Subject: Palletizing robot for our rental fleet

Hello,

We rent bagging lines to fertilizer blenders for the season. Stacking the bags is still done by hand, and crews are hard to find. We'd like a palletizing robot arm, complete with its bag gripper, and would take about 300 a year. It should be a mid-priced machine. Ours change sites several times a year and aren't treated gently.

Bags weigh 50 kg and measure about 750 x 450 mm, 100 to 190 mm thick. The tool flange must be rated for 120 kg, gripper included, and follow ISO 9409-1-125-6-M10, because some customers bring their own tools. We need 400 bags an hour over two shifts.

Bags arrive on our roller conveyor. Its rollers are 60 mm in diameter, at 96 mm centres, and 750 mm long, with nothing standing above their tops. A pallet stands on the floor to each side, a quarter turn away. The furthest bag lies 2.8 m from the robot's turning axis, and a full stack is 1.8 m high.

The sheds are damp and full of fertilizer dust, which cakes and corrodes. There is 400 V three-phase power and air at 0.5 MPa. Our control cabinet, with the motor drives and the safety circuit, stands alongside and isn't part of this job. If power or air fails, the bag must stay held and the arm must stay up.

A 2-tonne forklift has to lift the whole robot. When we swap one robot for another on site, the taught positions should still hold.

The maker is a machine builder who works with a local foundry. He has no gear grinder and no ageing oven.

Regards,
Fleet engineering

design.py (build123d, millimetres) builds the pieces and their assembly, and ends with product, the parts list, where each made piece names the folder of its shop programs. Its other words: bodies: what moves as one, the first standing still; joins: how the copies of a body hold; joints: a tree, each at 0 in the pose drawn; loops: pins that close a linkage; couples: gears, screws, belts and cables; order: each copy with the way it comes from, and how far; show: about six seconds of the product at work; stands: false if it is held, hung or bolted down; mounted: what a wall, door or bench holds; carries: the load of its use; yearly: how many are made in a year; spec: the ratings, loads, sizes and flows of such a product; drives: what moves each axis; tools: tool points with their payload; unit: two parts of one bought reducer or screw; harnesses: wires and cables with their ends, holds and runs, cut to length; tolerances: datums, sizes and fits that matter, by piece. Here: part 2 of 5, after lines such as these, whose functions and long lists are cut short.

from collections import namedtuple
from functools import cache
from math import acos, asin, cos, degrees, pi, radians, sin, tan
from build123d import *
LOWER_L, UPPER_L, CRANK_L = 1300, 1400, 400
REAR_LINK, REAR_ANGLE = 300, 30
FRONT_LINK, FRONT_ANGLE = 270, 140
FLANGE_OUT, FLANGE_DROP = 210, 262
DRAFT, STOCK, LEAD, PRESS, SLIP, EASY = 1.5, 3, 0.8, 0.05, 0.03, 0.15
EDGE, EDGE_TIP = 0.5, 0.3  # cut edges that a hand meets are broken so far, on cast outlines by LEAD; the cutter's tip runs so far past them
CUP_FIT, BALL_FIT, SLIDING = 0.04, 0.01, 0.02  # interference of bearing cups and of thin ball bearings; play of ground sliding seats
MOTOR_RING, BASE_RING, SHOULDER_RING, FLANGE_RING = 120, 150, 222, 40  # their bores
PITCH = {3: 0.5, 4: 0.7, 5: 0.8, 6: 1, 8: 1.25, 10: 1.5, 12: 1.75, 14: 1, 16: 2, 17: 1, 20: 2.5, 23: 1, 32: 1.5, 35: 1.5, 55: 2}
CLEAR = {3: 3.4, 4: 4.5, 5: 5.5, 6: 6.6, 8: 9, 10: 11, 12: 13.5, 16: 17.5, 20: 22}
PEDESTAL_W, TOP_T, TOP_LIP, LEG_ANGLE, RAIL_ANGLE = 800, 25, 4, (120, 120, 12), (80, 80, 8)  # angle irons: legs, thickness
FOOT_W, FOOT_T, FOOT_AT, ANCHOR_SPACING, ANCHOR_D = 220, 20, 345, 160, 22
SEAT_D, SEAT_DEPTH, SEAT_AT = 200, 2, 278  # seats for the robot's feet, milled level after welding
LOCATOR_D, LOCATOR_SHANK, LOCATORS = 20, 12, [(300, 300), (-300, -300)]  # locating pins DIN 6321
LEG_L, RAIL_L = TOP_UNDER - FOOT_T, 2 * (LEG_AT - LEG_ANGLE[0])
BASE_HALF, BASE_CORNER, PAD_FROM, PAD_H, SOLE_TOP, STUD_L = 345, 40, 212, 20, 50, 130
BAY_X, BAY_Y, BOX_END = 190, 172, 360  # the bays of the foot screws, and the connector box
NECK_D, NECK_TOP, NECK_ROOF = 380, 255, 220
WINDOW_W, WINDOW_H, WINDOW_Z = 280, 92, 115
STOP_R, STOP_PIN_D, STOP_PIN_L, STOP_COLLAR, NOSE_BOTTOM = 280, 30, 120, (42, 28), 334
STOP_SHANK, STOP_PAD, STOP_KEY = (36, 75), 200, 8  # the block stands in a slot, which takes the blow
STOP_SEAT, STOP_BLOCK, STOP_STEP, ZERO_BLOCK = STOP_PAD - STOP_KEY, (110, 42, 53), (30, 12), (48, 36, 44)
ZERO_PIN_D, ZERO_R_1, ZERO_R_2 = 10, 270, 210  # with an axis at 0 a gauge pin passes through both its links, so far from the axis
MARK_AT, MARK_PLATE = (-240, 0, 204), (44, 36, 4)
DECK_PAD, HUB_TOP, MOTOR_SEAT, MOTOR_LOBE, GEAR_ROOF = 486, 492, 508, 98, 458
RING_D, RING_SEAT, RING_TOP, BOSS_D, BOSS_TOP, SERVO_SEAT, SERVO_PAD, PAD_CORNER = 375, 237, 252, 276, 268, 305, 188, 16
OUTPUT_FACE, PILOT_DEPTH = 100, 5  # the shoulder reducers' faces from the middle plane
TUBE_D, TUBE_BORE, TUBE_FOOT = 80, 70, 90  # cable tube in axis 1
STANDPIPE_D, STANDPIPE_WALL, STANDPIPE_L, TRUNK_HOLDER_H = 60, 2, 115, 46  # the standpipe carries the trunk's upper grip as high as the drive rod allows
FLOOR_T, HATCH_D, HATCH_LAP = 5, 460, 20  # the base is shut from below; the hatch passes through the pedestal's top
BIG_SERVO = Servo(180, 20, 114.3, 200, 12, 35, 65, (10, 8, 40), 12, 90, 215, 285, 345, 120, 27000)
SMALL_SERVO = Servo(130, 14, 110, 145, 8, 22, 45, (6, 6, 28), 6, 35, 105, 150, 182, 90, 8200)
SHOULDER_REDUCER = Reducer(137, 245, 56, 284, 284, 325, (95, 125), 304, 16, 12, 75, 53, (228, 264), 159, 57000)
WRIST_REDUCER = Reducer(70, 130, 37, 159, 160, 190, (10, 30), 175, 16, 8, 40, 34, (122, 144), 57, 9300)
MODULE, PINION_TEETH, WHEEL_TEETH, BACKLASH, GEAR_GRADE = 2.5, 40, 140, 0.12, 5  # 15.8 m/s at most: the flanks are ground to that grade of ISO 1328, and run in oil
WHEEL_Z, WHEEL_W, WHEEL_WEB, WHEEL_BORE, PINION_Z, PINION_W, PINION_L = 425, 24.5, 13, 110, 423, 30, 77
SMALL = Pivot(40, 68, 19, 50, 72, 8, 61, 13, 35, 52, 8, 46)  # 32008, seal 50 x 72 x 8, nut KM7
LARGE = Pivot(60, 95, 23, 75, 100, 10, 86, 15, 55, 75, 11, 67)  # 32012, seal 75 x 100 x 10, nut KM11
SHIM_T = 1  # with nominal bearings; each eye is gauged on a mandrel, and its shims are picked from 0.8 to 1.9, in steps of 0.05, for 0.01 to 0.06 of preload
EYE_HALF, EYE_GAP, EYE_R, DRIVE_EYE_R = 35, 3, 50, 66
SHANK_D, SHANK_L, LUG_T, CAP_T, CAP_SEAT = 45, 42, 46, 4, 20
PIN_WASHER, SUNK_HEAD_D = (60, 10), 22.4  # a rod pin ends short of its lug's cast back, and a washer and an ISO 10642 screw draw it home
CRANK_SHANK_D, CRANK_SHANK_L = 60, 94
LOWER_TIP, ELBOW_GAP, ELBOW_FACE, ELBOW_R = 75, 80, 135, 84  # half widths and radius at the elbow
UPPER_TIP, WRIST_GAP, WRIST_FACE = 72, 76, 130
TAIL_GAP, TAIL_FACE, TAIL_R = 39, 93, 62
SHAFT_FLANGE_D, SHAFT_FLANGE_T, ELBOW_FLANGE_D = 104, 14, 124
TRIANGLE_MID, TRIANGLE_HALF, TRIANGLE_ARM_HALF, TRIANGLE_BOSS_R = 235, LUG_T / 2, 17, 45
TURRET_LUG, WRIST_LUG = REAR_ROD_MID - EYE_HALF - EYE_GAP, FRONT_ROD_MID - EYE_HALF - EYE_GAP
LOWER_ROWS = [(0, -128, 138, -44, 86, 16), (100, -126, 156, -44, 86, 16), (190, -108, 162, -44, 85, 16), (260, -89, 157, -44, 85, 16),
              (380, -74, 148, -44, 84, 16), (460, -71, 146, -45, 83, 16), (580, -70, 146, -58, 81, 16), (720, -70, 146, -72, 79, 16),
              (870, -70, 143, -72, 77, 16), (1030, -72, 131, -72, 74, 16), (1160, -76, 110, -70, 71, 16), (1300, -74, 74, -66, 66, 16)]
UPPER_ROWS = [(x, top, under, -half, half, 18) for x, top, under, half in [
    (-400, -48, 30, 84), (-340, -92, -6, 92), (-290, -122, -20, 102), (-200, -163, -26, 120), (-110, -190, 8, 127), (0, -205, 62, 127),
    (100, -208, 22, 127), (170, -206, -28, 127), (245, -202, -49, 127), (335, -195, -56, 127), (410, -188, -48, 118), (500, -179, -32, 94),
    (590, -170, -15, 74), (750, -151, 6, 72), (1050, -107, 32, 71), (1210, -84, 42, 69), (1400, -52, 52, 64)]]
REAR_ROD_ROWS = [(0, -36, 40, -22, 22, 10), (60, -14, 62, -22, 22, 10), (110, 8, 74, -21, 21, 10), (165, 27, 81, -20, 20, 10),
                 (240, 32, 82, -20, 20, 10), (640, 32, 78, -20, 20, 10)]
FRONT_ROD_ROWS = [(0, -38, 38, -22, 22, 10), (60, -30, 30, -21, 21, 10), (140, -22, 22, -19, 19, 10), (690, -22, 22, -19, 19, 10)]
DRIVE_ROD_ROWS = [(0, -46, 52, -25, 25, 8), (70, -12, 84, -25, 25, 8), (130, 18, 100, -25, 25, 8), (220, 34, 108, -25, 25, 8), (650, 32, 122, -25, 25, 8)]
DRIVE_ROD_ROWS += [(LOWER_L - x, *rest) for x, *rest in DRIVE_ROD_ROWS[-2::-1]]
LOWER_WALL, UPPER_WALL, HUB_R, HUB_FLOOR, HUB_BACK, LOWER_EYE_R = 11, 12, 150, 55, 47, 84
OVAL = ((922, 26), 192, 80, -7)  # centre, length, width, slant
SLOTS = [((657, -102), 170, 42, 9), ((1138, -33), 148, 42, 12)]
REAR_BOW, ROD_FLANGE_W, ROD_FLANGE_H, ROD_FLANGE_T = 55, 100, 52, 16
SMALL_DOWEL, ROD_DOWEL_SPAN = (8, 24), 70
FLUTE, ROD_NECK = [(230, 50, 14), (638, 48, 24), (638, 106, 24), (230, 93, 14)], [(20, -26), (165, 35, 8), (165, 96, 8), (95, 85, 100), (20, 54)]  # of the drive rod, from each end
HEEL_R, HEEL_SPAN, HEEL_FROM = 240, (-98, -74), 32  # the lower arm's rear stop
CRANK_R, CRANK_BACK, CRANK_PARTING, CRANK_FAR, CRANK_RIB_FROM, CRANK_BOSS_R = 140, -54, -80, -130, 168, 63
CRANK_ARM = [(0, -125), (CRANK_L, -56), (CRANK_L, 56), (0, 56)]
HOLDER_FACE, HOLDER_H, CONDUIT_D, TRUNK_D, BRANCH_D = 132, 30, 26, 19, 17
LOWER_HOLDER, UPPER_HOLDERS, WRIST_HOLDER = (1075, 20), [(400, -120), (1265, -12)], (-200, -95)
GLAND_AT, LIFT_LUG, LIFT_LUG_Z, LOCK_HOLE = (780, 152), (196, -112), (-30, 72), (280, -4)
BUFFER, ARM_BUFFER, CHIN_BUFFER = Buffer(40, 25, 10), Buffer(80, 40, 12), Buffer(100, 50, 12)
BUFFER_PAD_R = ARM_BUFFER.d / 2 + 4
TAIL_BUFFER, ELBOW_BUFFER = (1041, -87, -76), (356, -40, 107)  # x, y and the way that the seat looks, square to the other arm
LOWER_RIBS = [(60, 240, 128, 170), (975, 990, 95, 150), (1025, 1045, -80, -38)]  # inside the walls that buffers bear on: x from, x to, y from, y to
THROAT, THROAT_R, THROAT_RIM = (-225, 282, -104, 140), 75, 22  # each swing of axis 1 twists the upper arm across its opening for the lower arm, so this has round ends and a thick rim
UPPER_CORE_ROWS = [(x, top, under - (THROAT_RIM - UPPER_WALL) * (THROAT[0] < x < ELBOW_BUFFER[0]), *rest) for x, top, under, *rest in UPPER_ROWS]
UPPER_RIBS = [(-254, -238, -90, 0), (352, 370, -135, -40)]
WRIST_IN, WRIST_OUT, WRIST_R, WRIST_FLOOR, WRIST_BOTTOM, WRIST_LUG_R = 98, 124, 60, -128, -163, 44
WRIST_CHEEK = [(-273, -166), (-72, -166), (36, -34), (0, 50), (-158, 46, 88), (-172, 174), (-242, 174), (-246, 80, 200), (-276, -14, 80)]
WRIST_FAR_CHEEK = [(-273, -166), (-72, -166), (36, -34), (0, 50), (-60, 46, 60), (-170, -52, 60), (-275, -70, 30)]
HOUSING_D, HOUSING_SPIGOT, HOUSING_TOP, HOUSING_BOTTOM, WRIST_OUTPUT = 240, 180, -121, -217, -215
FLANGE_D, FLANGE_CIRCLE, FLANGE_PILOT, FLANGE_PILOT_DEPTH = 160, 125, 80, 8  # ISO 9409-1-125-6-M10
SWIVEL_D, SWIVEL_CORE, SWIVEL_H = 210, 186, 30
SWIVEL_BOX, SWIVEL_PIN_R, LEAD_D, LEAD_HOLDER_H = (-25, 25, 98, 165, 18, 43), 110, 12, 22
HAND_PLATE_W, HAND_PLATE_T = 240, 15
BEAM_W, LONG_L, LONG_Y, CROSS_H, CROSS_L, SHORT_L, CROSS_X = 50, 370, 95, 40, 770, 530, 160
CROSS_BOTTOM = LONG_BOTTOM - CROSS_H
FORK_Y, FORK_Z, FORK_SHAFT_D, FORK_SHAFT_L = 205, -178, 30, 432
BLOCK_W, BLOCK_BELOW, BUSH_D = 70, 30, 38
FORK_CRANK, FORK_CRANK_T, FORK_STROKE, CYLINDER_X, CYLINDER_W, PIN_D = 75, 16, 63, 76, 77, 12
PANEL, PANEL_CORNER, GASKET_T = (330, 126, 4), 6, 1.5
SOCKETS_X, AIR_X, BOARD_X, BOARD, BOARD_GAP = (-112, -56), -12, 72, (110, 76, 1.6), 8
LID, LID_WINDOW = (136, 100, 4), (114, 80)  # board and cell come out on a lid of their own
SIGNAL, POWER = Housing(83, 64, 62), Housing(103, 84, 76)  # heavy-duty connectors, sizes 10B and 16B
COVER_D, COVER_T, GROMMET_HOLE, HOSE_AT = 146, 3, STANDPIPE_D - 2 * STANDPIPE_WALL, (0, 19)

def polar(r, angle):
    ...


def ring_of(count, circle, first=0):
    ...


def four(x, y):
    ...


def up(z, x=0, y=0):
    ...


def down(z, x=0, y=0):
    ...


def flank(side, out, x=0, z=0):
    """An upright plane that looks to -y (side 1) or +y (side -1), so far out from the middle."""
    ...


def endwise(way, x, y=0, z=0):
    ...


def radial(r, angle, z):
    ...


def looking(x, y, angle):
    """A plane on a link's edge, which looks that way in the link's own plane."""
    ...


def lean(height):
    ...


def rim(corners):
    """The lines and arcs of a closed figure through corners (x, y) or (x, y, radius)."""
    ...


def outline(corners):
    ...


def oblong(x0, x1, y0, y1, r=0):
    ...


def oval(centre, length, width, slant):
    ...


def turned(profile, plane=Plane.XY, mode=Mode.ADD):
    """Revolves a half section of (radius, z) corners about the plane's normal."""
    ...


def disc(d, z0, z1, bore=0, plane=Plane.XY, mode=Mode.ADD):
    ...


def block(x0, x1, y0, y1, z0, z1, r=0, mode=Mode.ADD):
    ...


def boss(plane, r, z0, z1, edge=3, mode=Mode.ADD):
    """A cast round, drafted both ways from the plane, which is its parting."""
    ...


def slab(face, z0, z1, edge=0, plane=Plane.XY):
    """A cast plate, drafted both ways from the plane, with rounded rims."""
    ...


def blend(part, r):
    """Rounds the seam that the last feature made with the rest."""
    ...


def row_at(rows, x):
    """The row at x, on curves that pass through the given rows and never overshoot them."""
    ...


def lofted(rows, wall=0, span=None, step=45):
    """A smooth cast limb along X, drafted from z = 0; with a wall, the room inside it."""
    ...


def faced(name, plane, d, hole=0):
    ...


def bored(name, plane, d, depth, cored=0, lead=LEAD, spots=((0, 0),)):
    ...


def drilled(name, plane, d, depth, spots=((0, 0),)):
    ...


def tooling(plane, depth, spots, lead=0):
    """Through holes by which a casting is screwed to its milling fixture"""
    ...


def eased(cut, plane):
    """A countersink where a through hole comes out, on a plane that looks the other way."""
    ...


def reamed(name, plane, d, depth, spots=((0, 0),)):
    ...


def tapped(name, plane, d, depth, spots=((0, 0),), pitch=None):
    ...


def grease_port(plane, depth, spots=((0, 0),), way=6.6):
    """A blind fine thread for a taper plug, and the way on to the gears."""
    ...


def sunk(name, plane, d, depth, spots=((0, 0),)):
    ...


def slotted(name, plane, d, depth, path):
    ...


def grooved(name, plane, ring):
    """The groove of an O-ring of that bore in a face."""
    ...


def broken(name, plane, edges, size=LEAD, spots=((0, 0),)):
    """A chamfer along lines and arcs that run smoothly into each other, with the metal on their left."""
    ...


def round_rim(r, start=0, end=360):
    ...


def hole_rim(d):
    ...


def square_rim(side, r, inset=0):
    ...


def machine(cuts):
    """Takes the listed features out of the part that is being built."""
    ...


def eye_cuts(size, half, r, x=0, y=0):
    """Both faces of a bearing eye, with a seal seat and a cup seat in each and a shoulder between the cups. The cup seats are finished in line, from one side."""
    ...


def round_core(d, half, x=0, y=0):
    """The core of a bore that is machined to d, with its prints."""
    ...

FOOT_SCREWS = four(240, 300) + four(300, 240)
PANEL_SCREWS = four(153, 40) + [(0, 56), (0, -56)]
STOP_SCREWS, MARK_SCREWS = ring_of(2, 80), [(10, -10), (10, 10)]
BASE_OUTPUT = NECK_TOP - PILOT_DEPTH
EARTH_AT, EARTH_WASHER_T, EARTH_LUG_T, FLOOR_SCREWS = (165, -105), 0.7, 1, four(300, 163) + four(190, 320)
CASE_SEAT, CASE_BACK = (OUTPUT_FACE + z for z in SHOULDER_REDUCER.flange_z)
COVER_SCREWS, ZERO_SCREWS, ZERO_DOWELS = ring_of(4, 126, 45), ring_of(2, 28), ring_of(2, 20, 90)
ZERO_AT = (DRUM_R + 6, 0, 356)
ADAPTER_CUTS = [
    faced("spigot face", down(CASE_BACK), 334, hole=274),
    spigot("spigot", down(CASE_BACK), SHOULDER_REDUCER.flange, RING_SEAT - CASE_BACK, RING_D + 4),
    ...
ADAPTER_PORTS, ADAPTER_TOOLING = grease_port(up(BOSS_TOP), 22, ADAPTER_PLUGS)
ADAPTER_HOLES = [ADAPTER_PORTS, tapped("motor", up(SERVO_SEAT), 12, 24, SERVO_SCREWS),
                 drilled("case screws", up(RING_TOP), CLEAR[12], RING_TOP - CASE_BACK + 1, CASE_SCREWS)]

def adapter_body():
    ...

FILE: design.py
@cache
def adapter_core():
    with BuildPart() as part:
        turned([(0, CASE_BACK - 30), (138, CASE_BACK - 30), (139, CASE_BACK), (138.6, CASE_BACK + 13), (125, CASE_BACK + 15), (124.5, 248, 4), (52, 248, 6), (50, SERVO_SEAT + 28), (0, SERVO_SEAT + 28)])
    return part.part


def make_motor_adapter():
    with BuildPart() as part:
        add(adapter_body())
        add(adapter_core(), mode=Mode.SUBTRACT)
        machine([ADAPTER_TOOLING, *ADAPTER_CUTS, *ADAPTER_HOLES])
    return part.part


# ================================================================ lower arm and crank
CARRIER_SCREWS = [polar(r, post + turn) for post in (0, 120, 240) for r, turns in ((99, (-22.5, -7.5, 7.5, 22.5)), (72, (-11, 11))) for turn in turns]
CARRIER_DOWEL = [(-100, 0)]


def hub_cuts(plane, r):
    """The face that is screwed to a shoulder reducer's carrier; r: the radius of its rim."""
    rim = plane.offset(PILOT_DEPTH)
    return [faced("hub", rim, 2 * HUB_R + 4), bored("carrier pilot", rim, SHOULDER_REDUCER.carrier, PILOT_DEPTH), broken("hub", rim, round_rim(r))]


def hub_holes(plane):
    return [tapped("carrier", plane, 16, 29, CARRIER_SCREWS), reamed("dowel", plane, 10, 19, CARRIER_DOWEL)]


LOWER_TOOLING = [tooling(plane, 24, [(x, way * y) for y in across], 2 * EDGE) for x, near, far, across in ((185, 85, -44, (-66, 32, 116)), (1175, 71, -70, (-45, 75)))
                 for plane, way in ((up(near), 1), (down(far), -1))]
LOWER_CUTS = [*hub_cuts(up(OUTPUT_FACE), HUB_R - lean(OUTPUT_FACE + PILOT_DEPTH)), *eye_cuts(LARGE, LOWER_TIP, LOWER_EYE_R, LOWER_L),
              *[broken("eye", plane, round_rim(LOWER_EYE_R - lean(LOWER_TIP))) for plane in (up(LOWER_TIP, LOWER_L), down(-LOWER_TIP, LOWER_L))]]
LOWER_HOLES = [*hub_holes(up(OUTPUT_FACE)), tapped("lifting eye", up(LIFT_LUG_Z[1], LIFT_LUG[0], LIFT_LUG[1] - 10), 12, 24), tapped("holder", down(-HOLDER_FACE, *LOWER_HOLDER), 8, 16),
               tapped("gland", flank(-1, GLAND_AT[1], GLAND_AT[0]), 32, 22), tapped("arm buffer", looking(*TAIL_BUFFER), ARM_BUFFER.stud, 20),
               reamed("zero pin", up(OUTPUT_FACE, 0, -ZERO_R_2), ZERO_PIN_D, 20), tapped("transport lock", up(85, *LOCK_HOLE), 12, 15)]


@cache
def lower_arm_body():
    with BuildPart() as part:
        lofted(LOWER_ROWS)
        boss(Plane.XY, HUB_R, -HUB_BACK, OUTPUT_FACE + PILOT_DEPTH + STOCK)
        boss(up(0, LOWER_L), LOWER_EYE_R, -LOWER_TIP - STOCK, LOWER_TIP + STOCK)
        blend(part, 4)
        boss(up(0, *LIFT_LUG), 28, *LIFT_LUG_Z, 4)
        blend(part, 4)
        boss(down(-50, *LOWER_HOLDER), 25, 0, HOLDER_FACE - 50, 2)
        blend(part, 6)
        heel = [polar(HUB_R - 20, HEEL_SPAN[0]), (*polar(HEEL_R, HEEL_SPAN[0]), 6), (*polar(HEEL_R, HEEL_SPAN[1]), 30), polar(HUB_R - 20, HEEL_SPAN[1] + 26)]
        add(slab(outline(heel), 0, OUTPUT_FACE - HEEL_FROM, 3, up(HEEL_FROM)))
        boss(flank(-1, GLAND_AT[1] - 14, GLAND_AT[0]), 28, 0, 14, 2)
        boss(looking(*TAIL_BUFFER).offset(-30), BUFFER_PAD_R, 0, 30, 2)
    return part.part


@cache
def lower_arm_core():
    with BuildPart() as part:
        lofted(LOWER_ROWS, LOWER_WALL, (70, LOWER_L - 40), step=30)
        boss(up(0, LOWER_L), 70, -LOWER_TIP, LOWER_TIP, mode=Mode.SUBTRACT)
        for rib in LOWER_RIBS:
            block(*rib, -OUTPUT_FACE, OUTPUT_FACE, 6, Mode.SUBTRACT)
        disc(2 * HUB_R - 14, HUB_FLOOR - 8, 120, mode=Mode.SUBTRACT)
        boss(Plane.XY, HUB_R - 22, -HUB_BACK - 40, HUB_FLOOR, 6)
        add(slab(oval(*OVAL), -115, 115))
        round_core(LARGE.shoulder, LOWER_TIP, LOWER_L)
    return part.part


def make_lower_arm():
    with BuildPart() as part:
        add(lower_arm_body())
        add(lower_arm_core(), mode=Mode.SUBTRACT)
        machine(LOWER_TOOLING + LOWER_CUTS + LOWER_HOLES)
    return part.part


CRANK_LUG = -EYE_HALF - EYE_GAP
CRANK_SEAT = down(CRANK_LUG - CRANK_SHANK_L, CRANK_L)
SHAFT_SCREWS, ELBOW_SCREWS = ring_of(4, 80, 45), ring_of(6, 102)
CRANK_CUTS = [*hub_cuts(down(-OUTPUT_FACE), CRANK_R - lean(OUTPUT_FACE + PILOT_DEPTH + CRANK_PARTING)), faced("pin boss", up(CRANK_LUG, CRANK_L), 130, 48), faced("flange seat", CRANK_SEAT, 130, 48),
              bored("crank pin", CRANK_SEAT, CRANK_SHANK_D, CRANK_SHANK_L + 1, CRANK_SHANK_D - 2 * STOCK - 2),
              *[broken("pin boss", plane, round_rim(CRANK_BOSS_R - lean(plane.origin.Z - CRANK_PARTING))) for plane in (up(CRANK_LUG, CRANK_L), CRANK_SEAT)]]
CRANK_TOOLING = [tooling(down(CRANK_FAR, 245, -21), CRANK_BACK - CRANK_FAR + 1, four(55, 40))]
CRANK_HOLES = [*hub_holes(down(-OUTPUT_FACE)), tapped("pin flange", CRANK_SEAT, 8, 18, SHAFT_SCREWS), reamed("zero pin", down(CRANK_FAR, ZERO_R_2), ZERO_PIN_D, 20)]


@cache
def crank_body():
    parting, top = up(CRANK_PARTING), CRANK_BACK - CRANK_PARTING
    with BuildSketch() as beyond_reducer:
        add(outline(CRANK_ARM))
        add(oblong(CRANK_RIB_FROM, CRANK_L, -CRANK_R, CRANK_R), mode=Mode.INTERSECT)
    with BuildPart() as part:
        add(slab(outline(CRANK_ARM), -22, top - 1, 6, parting))
        add(slab(beyond_reducer.face(), CRANK_FAR - CRANK_PARTING, 0, 6, parting))
        boss(parting, CRANK_R, -OUTPUT_FACE - PILOT_DEPTH - STOCK - CRANK_PARTING, top, 2)
        boss(up(CRANK_PARTING, CRANK_L), CRANK_BOSS_R, CRANK_SEAT.origin.Z - STOCK - CRANK_PARTING, CRANK_LUG + STOCK - CRANK_PARTING, 2)
    return part.part


def crank_core():
    with BuildPart() as part:
        boss(up(CRANK_PARTING, CRANK_L), CRANK_SHANK_D / 2 - STOCK, -80, 70)
    return part.part


def make_crank():
    with BuildPart() as part:
        add(crank_body())
        add(crank_core(), mode=Mode.SUBTRACT)
        machine(CRANK_TOOLING + CRANK_CUTS + CRANK_HOLES)
    return part.part


# ================================================================ upper arm
def fork_cuts(size, gap, face, r, screws, x=0):
    """A fork's two cheeks: the shaft's flange is screwed to one; its sleeve, nut and cap lie in the other."""
    cuts, cored = [], size.land - 2 * STOCK - 8
    for plane in (up(face, x), down(-face, x)):
        cuts += [faced("cheek", plane, 2 * r + 2, cored - 4), bored("shaft seat", plane, size.land, face - gap + 2, cored)]
    return cuts + [tapped("shaft flange", up(face, x), 8, 18, screws), bored("cap seat", down(-face, x), size.seal, CAP_SEAT, size.land)]


UPPER_BOSSES = [(0, ELBOW_R, ELBOW_FACE), (-CRANK_L, TAIL_R, TAIL_FACE), (UPPER_L, WRIST_R, UPPER_TIP)]  # x, radius, half width
UPPER_CUTS = [
    *fork_cuts(LARGE, ELBOW_GAP, ELBOW_FACE, ELBOW_R, ELBOW_SCREWS), *fork_cuts(SMALL, TAIL_GAP, TAIL_FACE, TAIL_R - 3, SHAFT_SCREWS, -CRANK_L),
    *eye_cuts(SMALL, UPPER_TIP, WRIST_R, UPPER_L), *[tapped("holder", down(-HOLDER_FACE, *spot), 8, 16) for spot in UPPER_HOLDERS],
    *[broken("boss", plane, round_rim(r - lean(half))) for x, r, half in UPPER_BOSSES for plane in (up(half, x), down(-half, x))]]
UPPER_HOLES = [tapped("arm buffer", looking(*ELBOW_BUFFER), ARM_BUFFER.stud, 20)]


@cache
def upper_arm_body():
    with BuildPart() as part:
        lofted(UPPER_ROWS)
        for x, r, half in UPPER_BOSSES:
            boss(up(0, x), r, -half - STOCK, half + STOCK)
        for spot in UPPER_HOLDERS:
            boss(down(-50, *spot), 25, 0, HOLDER_FACE - 50, 2)
            blend(part, 6)
        boss(looking(*ELBOW_BUFFER).offset(-30), BUFFER_PAD_R, 0, 30, 2)
    return part.part


def throat():
    """The room between the elbow's cheeks, with its core print."""
    x0, x1, y0, y1 = THROAT
    with BuildPart() as part:
        extrude(Plane.XZ * oblong(x0, x1, -ELBOW_GAP, ELBOW_GAP, THROAT_R), y1 - y0, both=True)
        add(slab(oblong(2 * x0, 2 * x1, y0, y1), -ELBOW_FACE, ELBOW_FACE), mode=Mode.INTERSECT)
    return part.part


@cache
def upper_arm_core():
    with BuildPart() as part:
        lofted(UPPER_CORE_ROWS, UPPER_WALL, (-305, UPPER_L - 56))
        for rib in UPPER_RIBS:
            block(*rib, -ELBOW_FACE, ELBOW_FACE, 6, Mode.SUBTRACT)
        for plane in (down(ELBOW_FACE), up(-ELBOW_FACE)):
            boss(plane, ELBOW_R - 12, 0, ELBOW_FACE - ELBOW_GAP + 8, 3, Mode.SUBTRACT)
        add(throat())
        add([slab(oval(*slot), -110, 110) for slot in SLOTS])
        add(slab(oblong(-CRANK_L - 100, -CRANK_L + 76, -140, 100, 10), -TAIL_GAP, TAIL_GAP, 5))
        round_core(LARGE.land, ELBOW_FACE)
        round_core(SMALL.land, TAIL_FACE, -CRANK_L)
        round_core(SMALL.shoulder, UPPER_TIP, UPPER_L)
    return part.part


def make_upper_arm():
    with BuildPart() as part:
        add(upper_arm_body())
        add(upper_arm_core(), mode=Mode.SUBTRACT)
        machine(UPPER_CUTS + UPPER_HOLES)
    return part.part


# ================================================================ rods and triangle
DRIVE_ROD_CUTS = eye_cuts(SMALL, EYE_HALF, DRIVE_EYE_R) + eye_cuts(SMALL, EYE_HALF, DRIVE_EYE_R, LOWER_L)
DRIVE_ROD_TOOLING = [tooling(up(8, LOWER_L / 2, 72), 18, [(x, 0) for x in (-390, -340, 340, 390)])]
ROD_SCREWS, ROD_DOWELS = four(39, 13), ring_of(2, ROD_DOWEL_SPAN)


def eye_cores(*places):
    with BuildPart() as part:
        for x in places:
            round_core(SMALL.shoulder, EYE_HALF, x)
    return part.part


@cache
def drive_rod_body():
    ends = [Pos(), Pos(LOWER_L, 0) * Rot(0, 180, 0)]
    with BuildPart() as part:
        lofted(DRIVE_ROD_ROWS, step=33)
        for place in ends:
            add([place * slab(outline(FLUTE), -19, 0, 5, up(27)), place * slab(outline(FLUTE), 0, 19, 5, up(-27))], mode=Mode.SUBTRACT)
            add(place * slab(outline(ROD_NECK), -28, 28, 2))
        for x in (0, LOWER_L):
            boss(up(0, x), DRIVE_EYE_R, -EYE_HALF - STOCK, EYE_HALF + STOCK, 6)
    return part.part


def make_drive_rod():
    with BuildPart() as part:
        add(drive_rod_body())
        add(eye_cores(0, LOWER_L), mode=Mode.SUBTRACT)
        machine(DRIVE_ROD_TOOLING + DRIVE_ROD_CUTS)
    return part.part


def rod_half_cuts(length, bow):
    """A levelling rod is two like halves, bolted flange to flange on two dowels, which keep its eyes parallel."""
    back = length - ROD_FLANGE_T - 6
    return [*eye_cuts(SMALL, EYE_HALF, EYE_R),
            *[slotted("nut face", up(ROD_FLANGE_H / 2, back, bow), 12, ROD_FLANGE_H + 1, [(0, way * 60), (0, way * 29.5)]) for way in (1, -1)],
            slotted("joint face", up(ROD_FLANGE_H / 2, length + 10, bow), 20, ROD_FLANGE_H + 1, [(0, -64), (0, 64)])]


def rod_half_holes(length, bow):
    joint = endwise(1, length, bow)
    return [drilled("rod screws", joint, CLEAR[10], ROD_FLANGE_T + 1, ROD_SCREWS), reamed("dowels", joint, SMALL_DOWEL[0], ROD_FLANGE_T + 1, ROD_DOWELS)]


REAR_ROD_CUTS, FRONT_ROD_CUTS = rod_half_cuts(LOWER_L / 2, REAR_BOW), rod_half_cuts(UPPER_L / 2, 0)
REAR_ROD_TOOLING, FRONT_ROD_TOOLING = ([tooling(up(22), 45, [(x, sum(row_at(rows, x)[1:3]) // 2) for x in (80, rows[-1][0] - 45)])] for rows in (REAR_ROD_ROWS, FRONT_ROD_ROWS))
REAR_ROD_HOLES, FRONT_ROD_HOLES = rod_half_holes(LOWER_L / 2, REAR_BOW), rod_half_holes(UPPER_L / 2, 0)


def rod_half_body(rows, length, bow):
    with BuildPart() as part:
        lofted(rows, step=30)
        boss(Plane.XY, EYE_R, -EYE_HALF - STOCK, EYE_HALF + STOCK, 6)
        blend(part, 8)
        flange = oblong(length - ROD_FLANGE_T - 2, length + STOCK, bow - ROD_FLANGE_W / 2, bow + ROD_FLANGE_W / 2, 5)
        add(slab(flange, -ROD_FLANGE_H / 2, ROD_FLANGE_H / 2, 3))
    return part.part


def make_rear_rod_half():
    with BuildPart() as part:
        add(rod_half_body(REAR_ROD_ROWS, LOWER_L / 2, REAR_BOW))
        add(eye_cores(0), mode=Mode.SUBTRACT)
        machine(REAR_ROD_TOOLING + REAR_ROD_CUTS + REAR_ROD_HOLES)
    return part.part


def make_front_rod_half():
    with BuildPart() as part:
        add(rod_half_body(FRONT_ROD_ROWS, UPPER_L / 2, 0))
        add(eye_cores(0), mode=Mode.SUBTRACT)
        machine(FRONT_ROD_TOOLING + FRONT_ROD_CUTS + FRONT_ROD_HOLES)
    return part.part


TRIANGLE_PINS = [polar(REAR_LINK, REAR_ANGLE), polar(FRONT_LINK, FRONT_ANGLE)]

TRIANGLE_TOOLING = [tooling(up(TRIANGLE_ARM_HALF), 36, [polar(r, angle) for r in (110, 180) for angle in (REAR_ANGLE, FRONT_ANGLE)], EDGE)]
TRIANGLE_HOLES = [eased(TRIANGLE_TOOLING[0], down(-TRIANGLE_ARM_HALF))]
TRIANGLE_CUTS = [*eye_cuts(SMALL, EYE_HALF, 62),
                 *[cut for plane in (up(TRIANGLE_HALF, *TRIANGLE_PINS[0]), down(-TRIANGLE_HALF, *TRIANGLE_PINS[1]))
                   for cut in (faced("pin boss", plane, 92), bored("rod pin", plane, SHANK_D, LUG_T + 1))],
                 faced("washer seat", down(-TRIANGLE_HALF, *TRIANGLE_PINS[0]), 92), faced("washer seat", up(TRIANGLE_HALF, *TRIANGLE_PINS[1]), 92),
                 *[broken("pin boss", plane, round_rim(TRIANGLE_BOSS_R - lean(TRIANGLE_HALF))) for spot in TRIANGLE_PINS for plane in (up(TRIANGLE_HALF, *spot), down(-TRIANGLE_HALF, *spot))]]


@cache
def triangle_body():
    rear, front = map(Vector, TRIANGLE_PINS)
    with BuildPart() as part:
        for a, b, half in ((Vector(), rear, TRIANGLE_ARM_HALF), (Vector(), front, TRIANGLE_ARM_HALF), (rear, front, 15)):
            add(slab(oblong(0, (b - a).length, -22, 22), -half, half, 6, Plane(a, b - a, (0, 0, 1))))
        boss(Plane.XY, 62, -EYE_HALF - STOCK, EYE_HALF + STOCK, 6)
        blend(part, 8)
        for spot in TRIANGLE_PINS:
            boss(up(0, *spot), TRIANGLE_BOSS_R, -TRIANGLE_HALF - STOCK, TRIANGLE_HALF + STOCK, 4)
    return part.part


def make_triangle():
    with BuildPart() as part:
        add(triangle_body())
        add(eye_cores(0), mode=Mode.SUBTRACT)
        machine(TRIANGLE_TOOLING + TRIANGLE_CUTS + TRIANGLE_HOLES)
    return part.part


# ================================================================ wrist
HOUSING_SCREWS = ring_of(8, 216, 22.5)
WRIST_SOLE = flank(1, -WRIST_BOTTOM, -FLANGE_OUT)
SOLE_D, SOLE_FACED_D, SOLE_ARC = HOUSING_D + 4, HOUSING_D + 8, (123, 237)  # its rim lies free ahead of the cheeks
WRIST_TOOLING = [tooling(WRIST_SOLE.offset(2), 37, [polar(138, angle) for angle in (-39, -26, 26, 39)])]
WRIST_CUTS = [
    *fork_cuts(SMALL, WRIST_GAP, WRIST_FACE, WRIST_R, SHAFT_SCREWS),
    faced("rod lug", up(WRIST_LUG, *TRIANGLE_PINS[1]), 92, 34), bored("rod pin", up(WRIST_LUG, *TRIANGLE_PINS[1]), SHANK_D, LUG_T + 1, SHANK_D - 2 * STOCK - 4),
    tapped("holder", down(-HOLDER_FACE, *WRIST_HOLDER), 8, 16),
    faced("sole", WRIST_SOLE, SOLE_FACED_D, HOUSING_SPIGOT - 12), bored("housing pilot", WRIST_SOLE, HOUSING_SPIGOT, WRIST_FLOOR - WRIST_BOTTOM + 2, HOUSING_SPIGOT - 8),
    tapped("gear housing", WRIST_SOLE, 8, 20, HOUSING_SCREWS),
    *[broken("cheek", plane, round_rim(WRIST_R - lean(WRIST_FACE - WRIST_IN))) for plane in (up(WRIST_FACE), down(-WRIST_FACE))],
    broken("rod lug", up(WRIST_LUG, *TRIANGLE_PINS[1]), round_rim(WRIST_LUG_R - lean(WRIST_LUG - WRIST_IN))),
    broken("sole", WRIST_SOLE, round_rim(SOLE_D / 2, *SOLE_ARC)), broken("apron", WRIST_SOLE.offset(2), hole_rim(SOLE_FACED_D))]


@cache
def wrist_body():
    thick = WRIST_OUT - WRIST_IN
    with BuildPart() as part:
        disc(SOLE_D, WRIST_BOTTOM - WRIST_FLOOR, STOCK, plane=WRIST_SOLE)
        apron = outline([(-FLANGE_OUT, WRIST_BOTTOM - 2), (-77, WRIST_BOTTOM - 2), (-22, -98, 5), (-36, -86, 5), (-74, WRIST_FLOOR - 2, 12), (-FLANGE_OUT, WRIST_FLOOR - 2)])
        extrude(apron, WRIST_IN + 4, both=True)
        add([slab(outline(WRIST_CHEEK), 0, thick, 6, up(WRIST_IN)), slab(outline(WRIST_FAR_CHEEK), -thick, 0, 6, up(-WRIST_IN))])
        for plane in (up(WRIST_IN), down(-WRIST_IN)):
            boss(plane, WRIST_R, WRIST_GAP - WRIST_IN, WRIST_FACE + STOCK - WRIST_IN, 4)
        boss(up(WRIST_IN, *TRIANGLE_PINS[1]), WRIST_LUG_R, WRIST_LUG - LUG_T - WRIST_IN, WRIST_LUG + STOCK - WRIST_IN, 4)
        boss(down(-WRIST_OUT + 4, *WRIST_HOLDER), 24, 0, HOLDER_FACE - WRIST_OUT + 4, 2)
        add(slab(oblong(-190, -120, -84, -52, 6), 0, 7, 2, up(WRIST_OUT - 3)))  # pad for the load label
        disc(HOUSING_SPIGOT - 8, -45, 10, plane=WRIST_SOLE, mode=Mode.SUBTRACT)
    return part.part


def wrist_core():
    with BuildPart() as part:
        round_core(SMALL.land, WRIST_FACE)
        boss(up(WRIST_IN, *TRIANGLE_PINS[1]), SHANK_D / 2 - STOCK, -25, 65)
    return part.part


def make_wrist():
    with BuildPart() as part:
        add(wrist_body())
        add(wrist_core(), mode=Mode.SUBTRACT)
        machine(WRIST_TOOLING + WRIST_CUTS)
    return part.part


# ================================================================ turned pieces
# outside and inside: (diameter, z where it ends) from the start; a relief is (diameter, from, to); a thread is (diameter, from, to); a fillet is (diameter, z, radius).
Turning = namedtuple("Turning", "start outside inside chamfer reliefs threads fillets", defaults=((), LEAD, (), (), ()))


def half_section(turning):
    """The stepped half section of a turned piece, with every outer corner chamfered."""
    def stairs(steps):
        return [point for (d, end), begin in zip(steps, [turning.start, *(z for _, z in steps)]) for point in ((d / 2, begin), (d / 2, end))]

    points = [Vector(p) for p in stairs(turning.outside) + stairs(turning.inside or [(0, turning.outside[-1][1])])[::-1]]
    section = []
    for k, p in enumerate(points):
        back, on = points[k - 1] - p, points[(k + 1) % len(points)] - p
        c = min(turning.chamfer, 0.4 * back.length, 0.4 * on.length)
        section += [p + back.normalized() * c, p + on.normalized() * c] if p.X > 0 and on.cross(back).Z > 0 else [p]
    return [(p.X, p.Y) for p in section]


def lathe_work(turning, cuts=()):
    radii = {(d / 2, at): radius for d, at, radius in turning.fillets}
    with BuildPart() as part:
        turned([(*corner, radii.get(corner, 0)) for corner in half_section(turning)])
        for d, z0, z1 in turning.reliefs:
            disc(d + 8, z0, z1, d, mode=Mode.SUBTRACT)
        if cuts:
            machine(cuts)
    return part.part


def nut_end(size, seat, way=1):
    """Relief and thread for a lock nut whose face lies at seat."""
    relief = sorted((seat - way * 5, seat - way))
    return (size.nut - 1.5 * PITCH[size.nut], *relief), (size.nut, seat + way * (size.nut_w + 2), seat - way)


def male_threads(turning):
    return [{"male": True, "d": d, "pitch": PITCH[d], "from": [0, 0, a], "to": [0, 0, b]} for d, a, b in turning.threads]


EYE_CONE = EYE_HALF - SMALL.inset
PIN_RELIEF, PIN_THREAD = nut_end(SMALL, EYE_CONE)
ROD_PIN = Turning(CRANK_LUG - SHANK_L, [(SHANK_D + 1.4 * PRESS, CRANK_LUG), (SMALL.land, -EYE_CONE), (SMALL.bore - SLIDING, PIN_RELIEF[1]), (SMALL.nut, PIN_THREAD[1])],
                  reliefs=[PIN_RELIEF], threads=[PIN_THREAD])
ROD_PIN_CUTS = [tapped("washer", down(ROD_PIN.start), 10, 22)]
PIN_WASHER_CUTS = [drilled("screw", up(PIN_WASHER[1]), CLEAR[10], PIN_WASHER[1] + 1)._replace(lead=(SUNK_HEAD_D - CLEAR[10]) / 2)]


def nut_seat(face):
    return face - CAP_SEAT + 1


def fork_shaft(size, half, face, flange_d, stub=(), stub_end=()):
    """A pivot shaft with its nut on the far side; stub: further steps beyond its flange."""
    relief, thread = nut_end(size, -nut_seat(face), -1)
    steps = [(size.nut, relief[2]), (size.bore - SLIDING, half - size.inset), (size.land - SLIP, face), (flange_d, face + SHAFT_FLANGE_T), *stub]
    return Turning(thread[1], steps, reliefs=[relief, *stub_end[:1]], threads=[thread, *stub_end[1:]])


def shaft_cuts(face, screws):
    top = up(face + SHAFT_FLANGE_T)
    return [sunk("heads", top, 14, 8.5, screws)._replace(lead=EDGE), drilled("screws", top.offset(-8.5), CLEAR[8], SHAFT_FLANGE_T - 8, screws)]


HUB_END = nut_end(SMALL, TRIANGLE_MID + EYE_CONE)
ELBOW_SHAFT = fork_shaft(LARGE, LOWER_TIP, ELBOW_FACE, ELBOW_FLANGE_D, stub_end=HUB_END, stub=[
    (70, TRIANGLE_MID + CRANK_LUG), (SMALL.land, TRIANGLE_MID - EYE_CONE), (SMALL.bore - SLIDING, HUB_END[0][1]), (SMALL.nut, HUB_END[1][1])])
WRIST_SHAFT, TAIL_SHAFT = fork_shaft(SMALL, UPPER_TIP, WRIST_FACE, SHAFT_FLANGE_D), fork_shaft(SMALL, EYE_HALF, TAIL_FACE, SHAFT_FLANGE_D)
ELBOW_SHAFT_CUTS, WRIST_SHAFT_CUTS, TAIL_SHAFT_CUTS = shaft_cuts(ELBOW_FACE, ELBOW_SCREWS), shaft_cuts(WRIST_FACE, SHAFT_SCREWS), shaft_cuts(TAIL_FACE, SHAFT_SCREWS)
CRANK_END, CRANK_FACE = nut_end(SMALL, -EYE_CONE, -1), CRANK_SHANK_L - CRANK_LUG
CRANK_PIN = Turning(CRANK_END[1][1], [(SMALL.nut, CRANK_END[0][2]), (SMALL.bore - SLIDING, EYE_CONE), (SMALL.land, -CRANK_LUG), (CRANK_SHANK_D + PRESS, CRANK_FACE),
                                      (SHAFT_FLANGE_D, CRANK_FACE + SHAFT_FLANGE_T)], reliefs=CRANK_END[:1], threads=CRANK_END[1:], fillets=[(SMALL.land, -CRANK_LUG, 3)])
CRANK_PIN_CUTS = shaft_cuts(CRANK_FACE, SHAFT_SCREWS)


def sleeve(size, half, face):
    length = nut_seat(face) - half + size.inset
    return Turning(0, [(size.land - SLIDING, length)], [(size.bore, length)])


def spacer(size, half):
    """It stands between a pivot's cones with the shims that give their preload, so that the nut clamps them tight. A long one is guided by the eye."""
    length, d = 2 * (half - size.inset - size.width) - SHIM_T, size.abutment
    guide = [(d, 6), (size.shoulder - 2, length - 6)] if half > EYE_HALF else []
    return Turning(0, [*guide, (d, length)], [(size.bore + EASY, length)], 0.5)


def cap(size, head):
    return Turning(-9, [(size.seal + 1.6 * PRESS, 0), (head, CAP_T)], [(size.seal - 10, -1), (0, CAP_T - 2.5), (30, CAP_T - 1), (size.land + 12, CAP_T)], 1.2)


PIVOT_SLEEVE, ELBOW_SLEEVE = sleeve(SMALL, UPPER_TIP, WRIST_FACE), sleeve(LARGE, LOWER_TIP, ELBOW_FACE)
PIVOT_SPACER, WRIST_SPACER, ELBOW_SPACER = spacer(SMALL, EYE_HALF), spacer(SMALL, UPPER_TIP), spacer(LARGE, LOWER_TIP)
PIVOT_CAP, ELBOW_CAP = cap(SMALL, 92), cap(LARGE, 120)
CABLE_TUBE = Turning(NECK_ROOF - 2, [(TUBE_FOOT + 1.6 * PRESS, BASE_OUTPUT), (100, BASE_OUTPUT + 5), (TUBE_D, HUB_TOP - 1)], [(TUBE_BORE, HUB_TOP - 1)], 1.5)
STOP_PIN = Turning(-STOP_SHANK[1], [(STOP_SHANK[0] - SLIP, 0), STOP_COLLAR, (STOP_PIN_D, STOP_PIN_L)], chamfer=1, fillets=[(STOP_PIN_D, STOP_COLLAR[1], 4)])
STOP_PIN_CUTS = [tapped("screw", down(STOP_PIN.start), 12, 24)]  # a screw from the deck draws it up, and drives a bent one out
PINION = Turning(0, [(MODULE * (PINION_TEETH + 2), PINION_W), (58, PINION_L)], [(48, 19), (BIG_SERVO.shaft, PINION_L)], 0.5)
WRIST_CASE_SEAT = WRIST_OUTPUT + WRIST_REDUCER.flange_z[1]
GEAR_HOUSING = Turning(HOUSING_BOTTOM, [(HOUSING_D, WRIST_BOTTOM), (HOUSING_SPIGOT - EASY, HOUSING_TOP)],
                       [(WRIST_REDUCER.flange + 1, WRIST_CASE_SEAT), (WRIST_REDUCER.pilot, WRIST_OUTPUT + WRIST_REDUCER.length + 2), (SMALL_SERVO.pilot, HOUSING_TOP)])
FLANGE_BACK = FLANGE_DROP + WRIST_OUTPUT
TOOL_FLANGE = Turning(0, [(FLANGE_D, FLANGE_BACK + PILOT_DEPTH)],
                      [(FLANGE_PILOT, FLANGE_PILOT_DEPTH), (78, FLANGE_PILOT_DEPTH + 11), (0, FLANGE_BACK), (WRIST_REDUCER.carrier, FLANGE_BACK + PILOT_DEPTH)])
CENTRING_RING = Turning(-4, [(FLANGE_PILOT - SLIP, FLANGE_PILOT_DEPTH - 0.5)], [(68, FLANGE_PILOT_DEPTH - 0.5)])
FORK_SHAFT = Turning(-FORK_SHAFT_L / 2, [(FORK_SHAFT_D - 2 * SLIP, FORK_SHAFT_L / 2)], chamfer=1)
WRIST_CARRIER_SCREWS, WRIST_DOWEL = [polar(30, 34 * (k - 4.5)) for k in range(10)], (48, 0)  # the grease way passes through their gap
TOOL_SCREWS, TOOL_DOWEL, FLANGE_BAND = ring_of(6, FLANGE_CIRCLE), (0, FLANGE_CIRCLE / 2), SWIVEL_H + 7.5
HOUSING_CUTS = [
    sunk("heads", down(HOUSING_BOTTOM), 14, 11, HOUSING_SCREWS), drilled("screws", down(HOUSING_BOTTOM + 11), CLEAR[8], 44, HOUSING_SCREWS),
    tapped("wrist case", down(WRIST_CASE_SEAT), 8, 17, ring_of(WRIST_REDUCER.count, WRIST_REDUCER.circle)),
    tapped("motor", up(HOUSING_TOP), 8, 14, ring_of(4, SMALL_SERVO.circle, 45)), *grease_port(up(HOUSING_TOP, -76), 24),
    grooved("motor seal", up(HOUSING_TOP), MOTOR_RING)]
# With axis 4 at 0 a two-pin gauge enters the rims of housing and flange.
HOUSING_HOLES = [reamed("zero pin", radial(HOUSING_D / 2, -90, HOUSING_BOTTOM + 20), ZERO_PIN_D, 12), reamed("swivel pin", down(HOUSING_BOTTOM, 0, SWIVEL_PIN_R), SMALL_DOWEL[0], 15)]
FLANGE_CUTS = [
    reamed("zero pin", radial(FLANGE_D / 2, -90, FLANGE_BAND), ZERO_PIN_D, 12),
    *grease_port(radial(FLANGE_D / 2, 180, FLANGE_BAND), FLANGE_D / 2, way=8), drilled("grease well", up(FLANGE_BACK), 16, 13),  # old grease leaves below the reducer
    drilled("screws", down(FLANGE_PILOT_DEPTH + 11), CLEAR[10], FLANGE_BACK - FLANGE_PILOT_DEPTH - 10, WRIST_CARRIER_SCREWS),
    tapped("tool", down(0), 10, 18, TOOL_SCREWS), reamed("tool dowel", down(0, *TOOL_DOWEL), 10, 16), reamed("carrier dowel", up(FLANGE_BACK, *WRIST_DOWEL), 10, 13)]


def make_rod_pin():
    return lathe_work(ROD_PIN, ROD_PIN_CUTS)


def make_crank_pin():
    return lathe_work(CRANK_PIN, CRANK_PIN_CUTS)


def make_elbow_shaft():
    return lathe_work(ELBOW_SHAFT, ELBOW_SHAFT_CUTS)


def make_wrist_shaft():
    return lathe_work(WRIST_SHAFT, WRIST_SHAFT_CUTS)


def make_tail_shaft():
    return lathe_work(TAIL_SHAFT, TAIL_SHAFT_CUTS)


def make_pivot_sleeve():
    return lathe_work(PIVOT_SLEEVE)


def make_elbow_sleeve():
    return lathe_work(ELBOW_SLEEVE)


def make_pivot_spacer():
    return lathe_work(PIVOT_SPACER)


def make_wrist_spacer():
    return lathe_work(WRIST_SPACER)


def make_elbow_spacer():
    return lathe_work(ELBOW_SPACER)


def make_pivot_cap():
    return lathe_work(PIVOT_CAP)


def make_elbow_cap():
    return lathe_work(ELBOW_CAP)


def make_cable_tube():
    return lathe_work(CABLE_TUBE)


def make_stop_pin():
    return lathe_work(STOP_PIN, STOP_PIN_CUTS)


def make_gear_housing():
    return lathe_work(GEAR_HOUSING, HOUSING_CUTS + HOUSING_HOLES)


def make_tool_flange():
    return lathe_work(TOOL_FLANGE, FLANGE_CUTS)


def make_centring_ring():
    return lathe_work(CENTRING_RING)


# ================================================================ axis 1 gears, blocks and plates
def gear_outline(teeth):
    """Involute spur teeth of 20 degrees, the first on +X."""
    pitch_r = MODULE * teeth / 2
    base_r, tip_r, root_r = pitch_r * cos(radians(20)), pitch_r + MODULE, pitch_r - 1.25 * MODULE
    involute = lambda r: tan(acos(min(base_r / r, 1))) - acos(min(base_r / r, 1))
    half = lambda r: degrees((pi * MODULE / 2 - BACKLASH) / (2 * pitch_r) + involute(pitch_r) - involute(r))
    flanks = [[polar(r, 360 * k / teeth + way * half(r)) for r in (tip_r, pitch_r, root_r)[::way]] for k in range(teeth) for way in (-1, 1)]
    edges = [edge for here, there in zip(flanks, flanks[1:] + flanks[:1]) for edge in (Edge.make_three_point_arc(*here), Edge.make_line(here[-1], there[0]))]
    return Face(Wire(edges))


KEYWAY_TO = BIG_SERVO.shaft / 2 + 3.3  # DIN 6885
WHEEL_D, WHEEL_SCREWS = MODULE * (WHEEL_TEETH + 2), ring_of(8, 146)
WHEEL_WINDOWS, WHEEL_TOOLING = (60, ring_of(6, 254)), [tooling(up(WHEEL_W), WHEEL_W + 1, ring_of(6, 254, 30))]
WHEEL_CUTS = [bored("recess", up(WHEEL_W), 170, WHEEL_W - WHEEL_WEB, WHEEL_BORE - 5), bored("bore", up(WHEEL_WEB), WHEEL_BORE, WHEEL_WEB + 0.5, WHEEL_BORE - 5)]
WHEEL_HOLES = [drilled("screws", up(WHEEL_WEB), CLEAR[8], WHEEL_WEB + 0.5, WHEEL_SCREWS)]


def make_base_pinion():
    with BuildPart() as part:
        extrude(gear_outline(PINION_TEETH), PINION_W, (0, 0, 1))
        disc(58, PINION_W, PINION_L)
        chamfer(part.edges().group_by(Axis.Z)[-1], PINION.chamfer)
        machine([bored("recess", down(0), *PINION.inside[0], lead=PINION.chamfer), bored("bore", up(PINION_L), *PINION.inside[1], lead=PINION.chamfer),
                 bored("bore", down(PINION.inside[0][1]), BIG_SERVO.shaft, 5, lead=PINION.chamfer)])
        block(0, KEYWAY_TO, -BIG_SERVO.key[0] / 2, BIG_SERVO.key[0] / 2, 0, PINION_L, mode=Mode.SUBTRACT)
    return part.part


def make_base_wheel():
    with BuildPart() as part:
        extrude(pierced(gear_outline(WHEEL_TEETH), WHEEL_WINDOWS), WHEEL_W, (0, 0, 1))
        machine(WHEEL_TOOLING + WHEEL_CUTS + WHEEL_HOLES)
    return part.part


def bar_work(size, cuts):
    """A block of that length, width and height that stands on the origin, with its holes."""
    with BuildPart() as part:
        Box(*size, align=(Align.CENTER, Align.CENTER, Align.MIN))
        machine(cuts)
    return part.part


STOP_SOLE, STOP_BUFFER_Z = 24, 32
STOP_BLOCK_CUTS = [*[slotted("step", up(STOP_BLOCK[2], x - STOP_BLOCK[0] / 2), 20, STOP_STEP[1], [(0, -33), (0, 33)]) for x in (6, STOP_STEP[0] - 10)],
                   slotted("zero notch", up(STOP_BLOCK[2], ZERO_R_1 - STOP_R), ZERO_PIN_D, 8, [(-4, 0), (4, 0)]),
                   bored("heads", up(STOP_BLOCK[2]), 25, STOP_BLOCK[2] - STOP_SOLE, lead=0, spots=STOP_SCREWS), drilled("screws", up(STOP_SOLE), CLEAR[16], STOP_SOLE + 0.5, STOP_SCREWS),
                   tapped("buffers", flank(1, STOP_BLOCK[1] / 2, 0, STOP_BUFFER_Z), 10, STOP_BLOCK[1] + 3)]
ZERO_BLOCK_CUTS = [sunk("heads", up(ZERO_BLOCK[2]), 11, 30, ZERO_SCREWS), drilled("screws", up(ZERO_BLOCK[2] - 30), CLEAR[6], ZERO_BLOCK[2] - 29.5, ZERO_SCREWS),
                   reamed("dowel", down(0), 6, 9, ZERO_DOWELS[:1]), slotted("dowel slot", down(0, *ZERO_DOWELS[0]), 6, 9, ring_of(2, 2, 90)),
                   reamed("zero pin", flank(1, ZERO_BLOCK[1] / 2, 0, ZERO_R_1 - ZERO_AT[0]), ZERO_PIN_D, ZERO_BLOCK[1] + 1)]


def make_stop_block():
    return bar_work(STOP_BLOCK, STOP_BLOCK_CUTS)


def make_zero_block():
    return bar_work(ZERO_BLOCK, ZERO_BLOCK_CUTS)


def plate_work(blank, thickness, cuts=()):
    with BuildPart() as part:
        extrude(blank, thickness)
        if cuts:
            machine(cuts)
    return part.part


def pierced(shape, *holes):
    """A flat blank: the shape less its holes, each given as (diameter or shape, places)."""
    with BuildSketch() as blank:
        add(shape)
        for hole, places in holes:
            with Locations(*places):
                add(hole, mode=Mode.SUBTRACT) if isinstance(hole, Face) else Circle(hole / 2, mode=Mode.SUBTRACT)
    return blank.face()


def centred(w, h, r=0):
    return oblong(-w / 2, w / 2, -h / 2, h / 2, r)


def socket_screws(housing):
    return four(16, housing.screws / 2)


LID_SCREWS = four(LID[0] / 2 - 5.5, 32)
BOARD_SCREWS = four(BOARD[0] / 2 - 5, BOARD[1] / 2 - 5)
CELL_Y = -20
CELL_PEGS = [(23.25, CELL_Y - 6), (-23.25, CELL_Y + 6)]  # AA cell holder
SOCKET_SCREWS = [(at + x, y) for at, housing in zip(SOCKETS_X, (SIGNAL, POWER)) for x, y in socket_screws(housing)]
PANEL_CUTS = [tapped("sockets", up(PANEL[2]), 4, 6, SOCKET_SCREWS), tapped("air", up(PANEL[2], AIR_X), 14, 7), tapped("lid", up(PANEL[2], BOARD_X), 4, 6, LID_SCREWS)]
PANEL_EDGES = [broken("outline", plane, rim([(*corner, PANEL_CORNER) for corner in four(PANEL[0] / 2, PANEL[1] / 2)]), EDGE) for plane in (down(0), up(PANEL[2]))]
LID_CUTS = [drilled("standoffs", up(LID[2]), 4.2, 5, BOARD_SCREWS)]


def panel_blank():
    sockets = [(centred(36, housing.insert + 2, 2), [(x, 0)]) for x, housing in zip(SOCKETS_X, (SIGNAL, POWER))]
    return pierced(centred(*PANEL[:2], PANEL_CORNER), (CLEAR[5], PANEL_SCREWS), *sockets, (centred(*LID_WINDOW, 3), [(BOARD_X, 0)]))


def gasket_blank():
    return pierced(centred(*PANEL[:2], PANEL_CORNER), (CLEAR[5], PANEL_SCREWS), (CLEAR[4], SOCKET_SCREWS[4:]), (centred(WINDOW_W, WINDOW_H, 6), [(0, 0)]))


def lid_blank():
    return pierced(centred(*LID[:2], 6), (CLEAR[4], LID_SCREWS))


def lid_gasket_blank():
    return pierced(lid_blank(), (centred(*LID_WINDOW, 3), [(0, 0)]))


def mark_blank():
    """It points at the stop pin when axis 1 is near 0."""
    x, y = MARK_PLATE[0] / 2, MARK_PLATE[1] / 2
    return pierced(outline([(x, -y, 3), (x, y, 3), (8 - x, y, 3), (-x, 0, 1), (8 - x, -y, 3)]), (CLEAR[4], MARK_SCREWS))


def pin_washer_blank():
    return Face(Wire.make_circle(PIN_WASHER[0] / 2))


def cover_blank():
    return pierced(Face(Wire.make_circle(COVER_D / 2)), (CLEAR[5], COVER_SCREWS), (GROMMET_HOLE, [(0, 0)]))


HATCH_SCREWS = ring_of(6, HATCH_D - HATCH_LAP, 30)


def floor_blank():
    """A cross that lies between the base's four feet."""
    x, y, reach = PAD_FROM - 6, BAY_Y + 2, BASE_HALF - 5
    half = [(BOX_END - 2, y), (x, y), (x, reach), (-x, reach), (-x, y), (-reach, y)]
    return pierced(outline([(a, way * b, 8) for way in (1, -1) for a, b in half[::way]]), (HATCH_D - 2 * HATCH_LAP, [(0, 0)]), (CLEAR[6], FLOOR_SCREWS))


def hatch_blank():
    return pierced(Face(Wire.make_circle(HATCH_D / 2)), (CLEAR[5], HATCH_SCREWS))


FLOOR_CUTS = [tapped("hatch", down(0), 5, FLOOR_T + 3, HATCH_SCREWS)]


def make_base_floor():
    return plate_work(floor_blank(), FLOOR_T, FLOOR_CUTS)


def make_base_hatch():
    return plate_work(hatch_blank(), COVER_T)


def make_connector_plate():
    return plate_work(panel_blank(), PANEL[2], PANEL_EDGES + PANEL_CUTS)


def make_connector_gasket():
    return plate_work(gasket_blank(), GASKET_T)


def make_board_lid():
    return plate_work(lid_blank(), LID[2], LID_CUTS)


def make_lid_gasket():
    return plate_work(lid_gasket_blank(), GASKET_T)


def make_mark_plate():
    return plate_work(mark_blank(), MARK_PLATE[2])


def make_pin_washer():
    return plate_work(pin_washer_blank(), PIN_WASHER[1], PIN_WASHER_CUTS)


def make_standpipe():
    return washer(GROMMET_HOLE, STANDPIPE_D, STANDPIPE_L)


def make_tube_cover():
    return plate_work(cover_blank(), COVER_T)


def make_encoder_board():
    return plate_work(pierced(centred(*BOARD[:2]), (3.2, BOARD_SCREWS), (2.64, CELL_PEGS)), BOARD[2])


# ================================================================ pedestal
TOP_TOOLING = [tooling(down(0), TOP_T + 1, ring_of(4, 2 * SEAT_AT) + four(150, SEAT_AT), EDGE)]
TOP_CUTS = [*[faced("seats", up(TOP_T - SEAT_DEPTH, *spot), SEAT_D) for spot in four(SEAT_AT, SEAT_AT)], broken("seats", up(TOP_T), hole_rim(SEAT_D), EDGE, four(SEAT_AT, SEAT_AT))]
SEAT_HOLES = [tapped("robot", up(TOP_T - SEAT_DEPTH), 20, TOP_T + 3, FOOT_SCREWS), reamed("locating pins", up(TOP_T - SEAT_DEPTH), LOCATOR_SHANK, TOP_T, LOCATORS)]
TOP_HOLES = [eased(cut, down(0)) for cut in SEAT_HOLES] + SEAT_HOLES
TOP_CORNER, TOP_OPENING = 2 * TOP_LIP, HATCH_D + HATCH_LAP
TOP_EDGES = [cut for plane in (down(0), up(TOP_T)) for cut in (broken("outline", plane, square_rim(PEDESTAL_W, TOP_CORNER), EDGE), broken("opening", plane, hole_rim(TOP_OPENING), EDGE))]


def top_blank():
    return pierced(centred(PEDESTAL_W, PEDESTAL_W, TOP_CORNER), (TOP_OPENING, [(0, 0)]))


def foot_blank():
    return pierced(centred(FOOT_W, FOOT_W, 15), (ANCHOR_D, four(ANCHOR_SPACING / 2, ANCHOR_SPACING / 2)))


def angle_iron(w, h, t, length):
    return plate_work(outline([(0, 0), (w, 0), (w, t), (t, t), (t, h), (0, h)]), length)


def make_pedestal_top():
    return plate_work(top_blank(), TOP_T, TOP_TOOLING + TOP_EDGES + TOP_CUTS + TOP_HOLES)


def make_pedestal_foot():
    return plate_work(foot_blank(), FOOT_T)


def make_pedestal_leg():
    return angle_iron(*LEG_ANGLE, LEG_L)


def make_pedestal_rail():
    return angle_iron(*RAIL_ANGLE, RAIL_L)


# ================================================================ gripper
# The plate stays on the tool flange. The rest is built on a bench and hangs from it by four screws, which go in from above; a hole and a slot take its two dowels.
# A fork's X points outward, its Y up, and its Z along its shaft.
PRESS_SCREWS, YOKE_SCREWS, BEAM_SCREW_X, BLOCK_SCREW, END_SCREW, CLEVIS_SCREW, VALVE_SCREW = four(19, 19), ring_of(4, 52), 108, 22, 14, 28, 88
BEAM_DOWELS, BRIDGE_SCREW = ring_of(2, 160), 16
SWIVEL_CIRCLE = (FLANGE_D + SWIVEL_CORE) / 2
SWIVEL_SCREWS, SWIVEL_OUTLETS = ring_of(4, SWIVEL_CIRCLE, 45), [polar(SWIVEL_CIRCLE / 2, 180 + turn) for turn in (-8, 8)]
HAND_PLATE, LONG_BEAM = (HAND_PLATE_W, HAND_PLATE_W, HAND_PLATE_T), (LONG_L, BEAM_W, BEAM_W)
CROSS_BEAM, SHORT_BEAM = (CROSS_L, BEAM_W, CROSS_H), (SHORT_L, BEAM_W, CROSS_H)
BLOCK = (BLOCK_W, BEAM_W, CROSS_BOTTOM - FORK_Z + BLOCK_BELOW)
HAND_PLATE_CUTS = [bored("ring seat", up(HAND_PLATE_T), FLANGE_PILOT, 4), slotted("dowel slot", up(HAND_PLATE_T, BEAM_DOWELS[1][0], LONG_Y), 10, HAND_PLATE_T + 0.5, ring_of(2, 3)),
                   drilled("tool", up(HAND_PLATE_T), CLEAR[10], HAND_PLATE_T + 0.5, TOOL_SCREWS),
                   drilled("beams", up(HAND_PLATE_T), CLEAR[10], HAND_PLATE_T + 0.5, four(BEAM_SCREW_X, LONG_Y)), reamed("dowel", up(HAND_PLATE_T, *TOOL_DOWEL), 10, 10),
                   reamed("beam dowels", down(0, 0, LONG_Y), 10, HAND_PLATE_T + 1, BEAM_DOWELS[:1]),
                   drilled("swivel", up(HAND_PLATE_T), CLEAR[5], HAND_PLATE_T + 0.5, SWIVEL_SCREWS), drilled("outlets", up(HAND_PLATE_T), 16, HAND_PLATE_T + 0.5, SWIVEL_OUTLETS)]

LONG_BEAM_CUTS = [tapped("plate", up(BEAM_W), 10, 23, ring_of(2, 2 * BEAM_SCREW_X)), tapped("cross beams", down(0), 12, 24, ring_of(2, 2 * CROSS_X)),
                  tapped("clevis foot", down(0, CYLINDER_X), 8, 17, ring_of(2, 2 * CLEVIS_SCREW)), tapped("valves", flank(-1, BEAM_W / 2, 0, 20), 5, 12, ring_of(2, 2 * VALVE_SCREW)),
                  reamed("dowels", up(BEAM_W), 10, 13, BEAM_DOWELS), tapped("bridge", down(0), 6, 15, ring_of(2, 2 * BRIDGE_SCREW))]
